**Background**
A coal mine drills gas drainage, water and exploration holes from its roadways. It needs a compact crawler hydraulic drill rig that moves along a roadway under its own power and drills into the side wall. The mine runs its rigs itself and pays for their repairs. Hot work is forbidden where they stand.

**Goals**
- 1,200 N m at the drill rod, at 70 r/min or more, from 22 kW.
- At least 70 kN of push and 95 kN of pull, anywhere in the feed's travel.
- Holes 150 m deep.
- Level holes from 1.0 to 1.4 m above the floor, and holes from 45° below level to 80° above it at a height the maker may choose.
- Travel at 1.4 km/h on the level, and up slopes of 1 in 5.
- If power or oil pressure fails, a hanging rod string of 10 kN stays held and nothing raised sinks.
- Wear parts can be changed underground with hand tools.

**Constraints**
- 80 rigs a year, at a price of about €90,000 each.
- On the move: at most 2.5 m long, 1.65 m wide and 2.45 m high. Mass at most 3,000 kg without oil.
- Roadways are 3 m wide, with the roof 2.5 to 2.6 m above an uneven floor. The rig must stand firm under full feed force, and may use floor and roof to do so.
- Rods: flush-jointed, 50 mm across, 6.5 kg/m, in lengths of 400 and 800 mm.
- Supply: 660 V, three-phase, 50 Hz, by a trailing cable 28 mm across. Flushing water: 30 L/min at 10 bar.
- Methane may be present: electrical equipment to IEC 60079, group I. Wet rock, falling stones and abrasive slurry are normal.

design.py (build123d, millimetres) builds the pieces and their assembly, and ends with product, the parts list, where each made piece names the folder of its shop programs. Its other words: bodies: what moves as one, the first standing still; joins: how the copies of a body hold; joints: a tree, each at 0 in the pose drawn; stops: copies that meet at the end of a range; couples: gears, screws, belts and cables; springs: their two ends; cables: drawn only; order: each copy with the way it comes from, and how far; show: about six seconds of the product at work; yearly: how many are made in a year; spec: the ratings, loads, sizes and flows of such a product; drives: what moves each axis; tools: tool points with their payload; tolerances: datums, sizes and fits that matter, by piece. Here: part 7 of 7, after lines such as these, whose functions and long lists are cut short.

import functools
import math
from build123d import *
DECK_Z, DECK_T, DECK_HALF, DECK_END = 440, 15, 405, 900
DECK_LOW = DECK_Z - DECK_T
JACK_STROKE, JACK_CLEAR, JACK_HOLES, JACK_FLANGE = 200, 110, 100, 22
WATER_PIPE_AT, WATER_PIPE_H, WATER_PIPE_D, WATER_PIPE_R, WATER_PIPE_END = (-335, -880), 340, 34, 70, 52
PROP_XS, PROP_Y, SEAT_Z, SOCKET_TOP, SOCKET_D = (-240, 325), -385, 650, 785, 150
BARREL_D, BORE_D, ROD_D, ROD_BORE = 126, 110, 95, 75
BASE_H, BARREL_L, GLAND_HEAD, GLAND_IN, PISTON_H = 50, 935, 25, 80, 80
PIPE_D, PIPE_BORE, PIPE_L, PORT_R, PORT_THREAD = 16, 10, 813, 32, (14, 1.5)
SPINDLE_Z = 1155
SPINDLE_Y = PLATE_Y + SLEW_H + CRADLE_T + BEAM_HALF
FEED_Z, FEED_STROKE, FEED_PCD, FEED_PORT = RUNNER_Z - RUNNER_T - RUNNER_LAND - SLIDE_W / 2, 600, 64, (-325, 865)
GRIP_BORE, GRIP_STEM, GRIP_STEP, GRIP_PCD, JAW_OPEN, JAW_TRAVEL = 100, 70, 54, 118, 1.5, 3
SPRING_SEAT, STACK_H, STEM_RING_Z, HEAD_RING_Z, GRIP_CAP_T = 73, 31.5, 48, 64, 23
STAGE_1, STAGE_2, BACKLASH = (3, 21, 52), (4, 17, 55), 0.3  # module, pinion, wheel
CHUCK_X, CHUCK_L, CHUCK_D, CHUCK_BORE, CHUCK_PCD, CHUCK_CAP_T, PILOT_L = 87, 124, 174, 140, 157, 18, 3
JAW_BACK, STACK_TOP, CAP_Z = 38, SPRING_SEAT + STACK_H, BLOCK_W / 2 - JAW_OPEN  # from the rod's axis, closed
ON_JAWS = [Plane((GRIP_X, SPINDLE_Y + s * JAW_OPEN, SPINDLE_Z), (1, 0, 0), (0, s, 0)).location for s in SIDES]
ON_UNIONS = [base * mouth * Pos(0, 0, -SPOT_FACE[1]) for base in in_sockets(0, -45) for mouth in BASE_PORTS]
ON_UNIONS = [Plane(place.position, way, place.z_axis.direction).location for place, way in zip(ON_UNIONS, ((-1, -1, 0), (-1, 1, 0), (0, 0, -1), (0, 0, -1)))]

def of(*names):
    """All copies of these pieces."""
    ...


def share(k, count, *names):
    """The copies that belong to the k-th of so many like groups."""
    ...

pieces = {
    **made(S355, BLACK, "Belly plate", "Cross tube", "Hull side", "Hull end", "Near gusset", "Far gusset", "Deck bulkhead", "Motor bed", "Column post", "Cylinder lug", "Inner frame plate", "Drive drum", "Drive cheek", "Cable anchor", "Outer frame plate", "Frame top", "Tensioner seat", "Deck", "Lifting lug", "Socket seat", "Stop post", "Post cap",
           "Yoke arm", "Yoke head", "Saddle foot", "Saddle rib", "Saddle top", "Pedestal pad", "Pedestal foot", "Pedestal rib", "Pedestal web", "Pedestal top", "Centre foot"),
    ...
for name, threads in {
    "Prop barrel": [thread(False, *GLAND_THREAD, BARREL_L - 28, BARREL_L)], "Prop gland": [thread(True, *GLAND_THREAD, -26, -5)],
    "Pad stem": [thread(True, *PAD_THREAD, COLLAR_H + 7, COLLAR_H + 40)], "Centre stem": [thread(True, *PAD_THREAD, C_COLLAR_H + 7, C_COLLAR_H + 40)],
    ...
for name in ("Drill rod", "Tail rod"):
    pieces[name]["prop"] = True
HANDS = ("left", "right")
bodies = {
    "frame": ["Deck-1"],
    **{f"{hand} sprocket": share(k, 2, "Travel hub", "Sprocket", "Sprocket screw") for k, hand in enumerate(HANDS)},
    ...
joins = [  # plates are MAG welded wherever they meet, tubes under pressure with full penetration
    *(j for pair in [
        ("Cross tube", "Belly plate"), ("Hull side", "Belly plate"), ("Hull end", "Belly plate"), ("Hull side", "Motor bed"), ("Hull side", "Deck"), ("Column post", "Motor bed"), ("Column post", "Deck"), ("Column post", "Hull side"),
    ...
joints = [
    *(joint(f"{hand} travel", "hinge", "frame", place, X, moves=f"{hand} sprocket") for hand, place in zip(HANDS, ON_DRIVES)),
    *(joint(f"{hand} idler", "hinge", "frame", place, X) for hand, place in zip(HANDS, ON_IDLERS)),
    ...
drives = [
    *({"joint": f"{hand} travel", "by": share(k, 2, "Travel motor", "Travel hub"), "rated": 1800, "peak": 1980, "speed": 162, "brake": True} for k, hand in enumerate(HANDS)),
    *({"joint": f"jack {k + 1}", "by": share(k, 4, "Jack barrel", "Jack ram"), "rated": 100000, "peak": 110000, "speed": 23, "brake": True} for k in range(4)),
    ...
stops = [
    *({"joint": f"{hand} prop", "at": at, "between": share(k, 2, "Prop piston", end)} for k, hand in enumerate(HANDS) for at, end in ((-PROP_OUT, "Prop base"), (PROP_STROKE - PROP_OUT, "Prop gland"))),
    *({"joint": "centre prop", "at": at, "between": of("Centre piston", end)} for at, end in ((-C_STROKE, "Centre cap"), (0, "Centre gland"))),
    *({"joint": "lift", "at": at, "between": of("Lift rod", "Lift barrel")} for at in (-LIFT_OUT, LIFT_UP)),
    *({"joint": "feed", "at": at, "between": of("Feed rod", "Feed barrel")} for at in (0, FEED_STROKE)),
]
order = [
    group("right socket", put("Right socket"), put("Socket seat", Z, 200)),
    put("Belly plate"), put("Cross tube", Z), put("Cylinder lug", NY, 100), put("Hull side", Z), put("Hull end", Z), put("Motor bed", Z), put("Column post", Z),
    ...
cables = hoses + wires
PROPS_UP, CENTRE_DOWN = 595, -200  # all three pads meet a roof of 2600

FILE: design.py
product = {
    "name": "Crawler hydraulic underground drill rig",
    "yearly": 80,
    "pieces": pieces,
    "bodies": bodies,
    "joins": joins,
    "joints": joints,
    "drives": drives,
    "stops": stops,
    "couples": [
        *({"follows": f"{hand} idler", "drive": f"{hand} travel", "between": share(k, 2, "Idler", "Sprocket"), "belt": f"Track-{k + 1}"} for k, hand in enumerate(HANDS)),
        {"follows": "countershaft", "drive": "spindle", "ratio": -STAGE_2[2] / STAGE_2[1], "between": of("Countershaft", "Spindle wheel")},
        {"follows": "motor shaft", "drive": "countershaft", "ratio": -STAGE_1[2] / STAGE_1[1], "between": of("Motor pinion", "Counter wheel")},
    ],
    "springs": [{"copy": f"Disc springs-{k + 1}", "from": [f"{end} jaw", list((ON_JAWS[k] * Pos(0, 0, SPRING_SEAT)).position)], "to": ["beam", list((ON_JAWS[k] * Pos(0, 0, STACK_TOP)).position)]} for k, end in enumerate(("near", "far"))],
    "tools": [{"on": "Chuck cap-1", "at": [CHUCK_X, SPINDLE_Y, SPINDLE_Z], "payload_kg": 100}],
    "tolerances": {"together": [["Head foot", "Gear case"], ["Head foot", "Runner"]]},
    "cables": cables,
    "order": order,
    "show": [
        {"move": {"left lever": 15, "right lever": 15, "left travel": -360, "right travel": -360}, "seconds": 1},
        {"move": {"left lever": 0, "right lever": 0, **{f"jack {k + 1}": JACK_CLEAR for k in range(4)}, "left prop": PROPS_UP, "right prop": PROPS_UP, "centre prop": CENTRE_DOWN, "lift": 300}, "seconds": 1.2},
        {"move": {"tilt": 30, "feed": FEED_STROKE}, "seconds": 1.3},
        {"move": {"feed": 0, "spindle": 1080, "pump drive": 3600}, "seconds": 2, "steady": True},
        {"move": {"near jaw": JAW_OPEN, "far jaw": JAW_OPEN}, "seconds": 0.3},
        {"move": {"tilt": 0, "lift": 0}, "seconds": 1},
    ],
    "spec": {
        "grams": 2700000,
        "size": [1480, 2272, 2800], "volts": 660, "watts": 22000,
        "loads": [{"joint": "spindle", "newton_metres": 1200}, {"in": "Tank cover-1", "bar": 0.3}, {"in": "Prop barrel-1", "bar": 80}, {"in": "Centre barrel-1", "bar": 80}, {"in": "Gripper block-1", "bar": 200}, {"in": "Chuck shell-1", "bar": 200}],
        "flows": [  # oil to the two sides of a prop's piston, and the flushing water
            {"of": "oil", "bar": 80, "in": list((ON_UNIONS[1] * Pos(0, 0, -16)).position), "out": [PROP_XS[0] - PORT_R, PROP_Y, SEAT_Z + BASE_H + 40], "bore": 7},
            {"of": "oil", "bar": 80, "in": list((ON_UNIONS[0] * Pos(0, 0, -16)).position), "out": [PROP_XS[0] + (ROD_D + BORE_D) / 4, PROP_Y, SEAT_Z + BARREL_L / 2], "bore": 5},
            {"of": "water", "bar": 10, "in": [*WATER_PIPE_AT, DECK_LOW + 1], "out": [WATER_PIPE_AT[0], WATER_PIPE_AT[1] + WATER_PIPE_R + WATER_PIPE_END - 3, DECK_Z + WATER_PIPE_H], "bore": 25},
        ],
    },
}
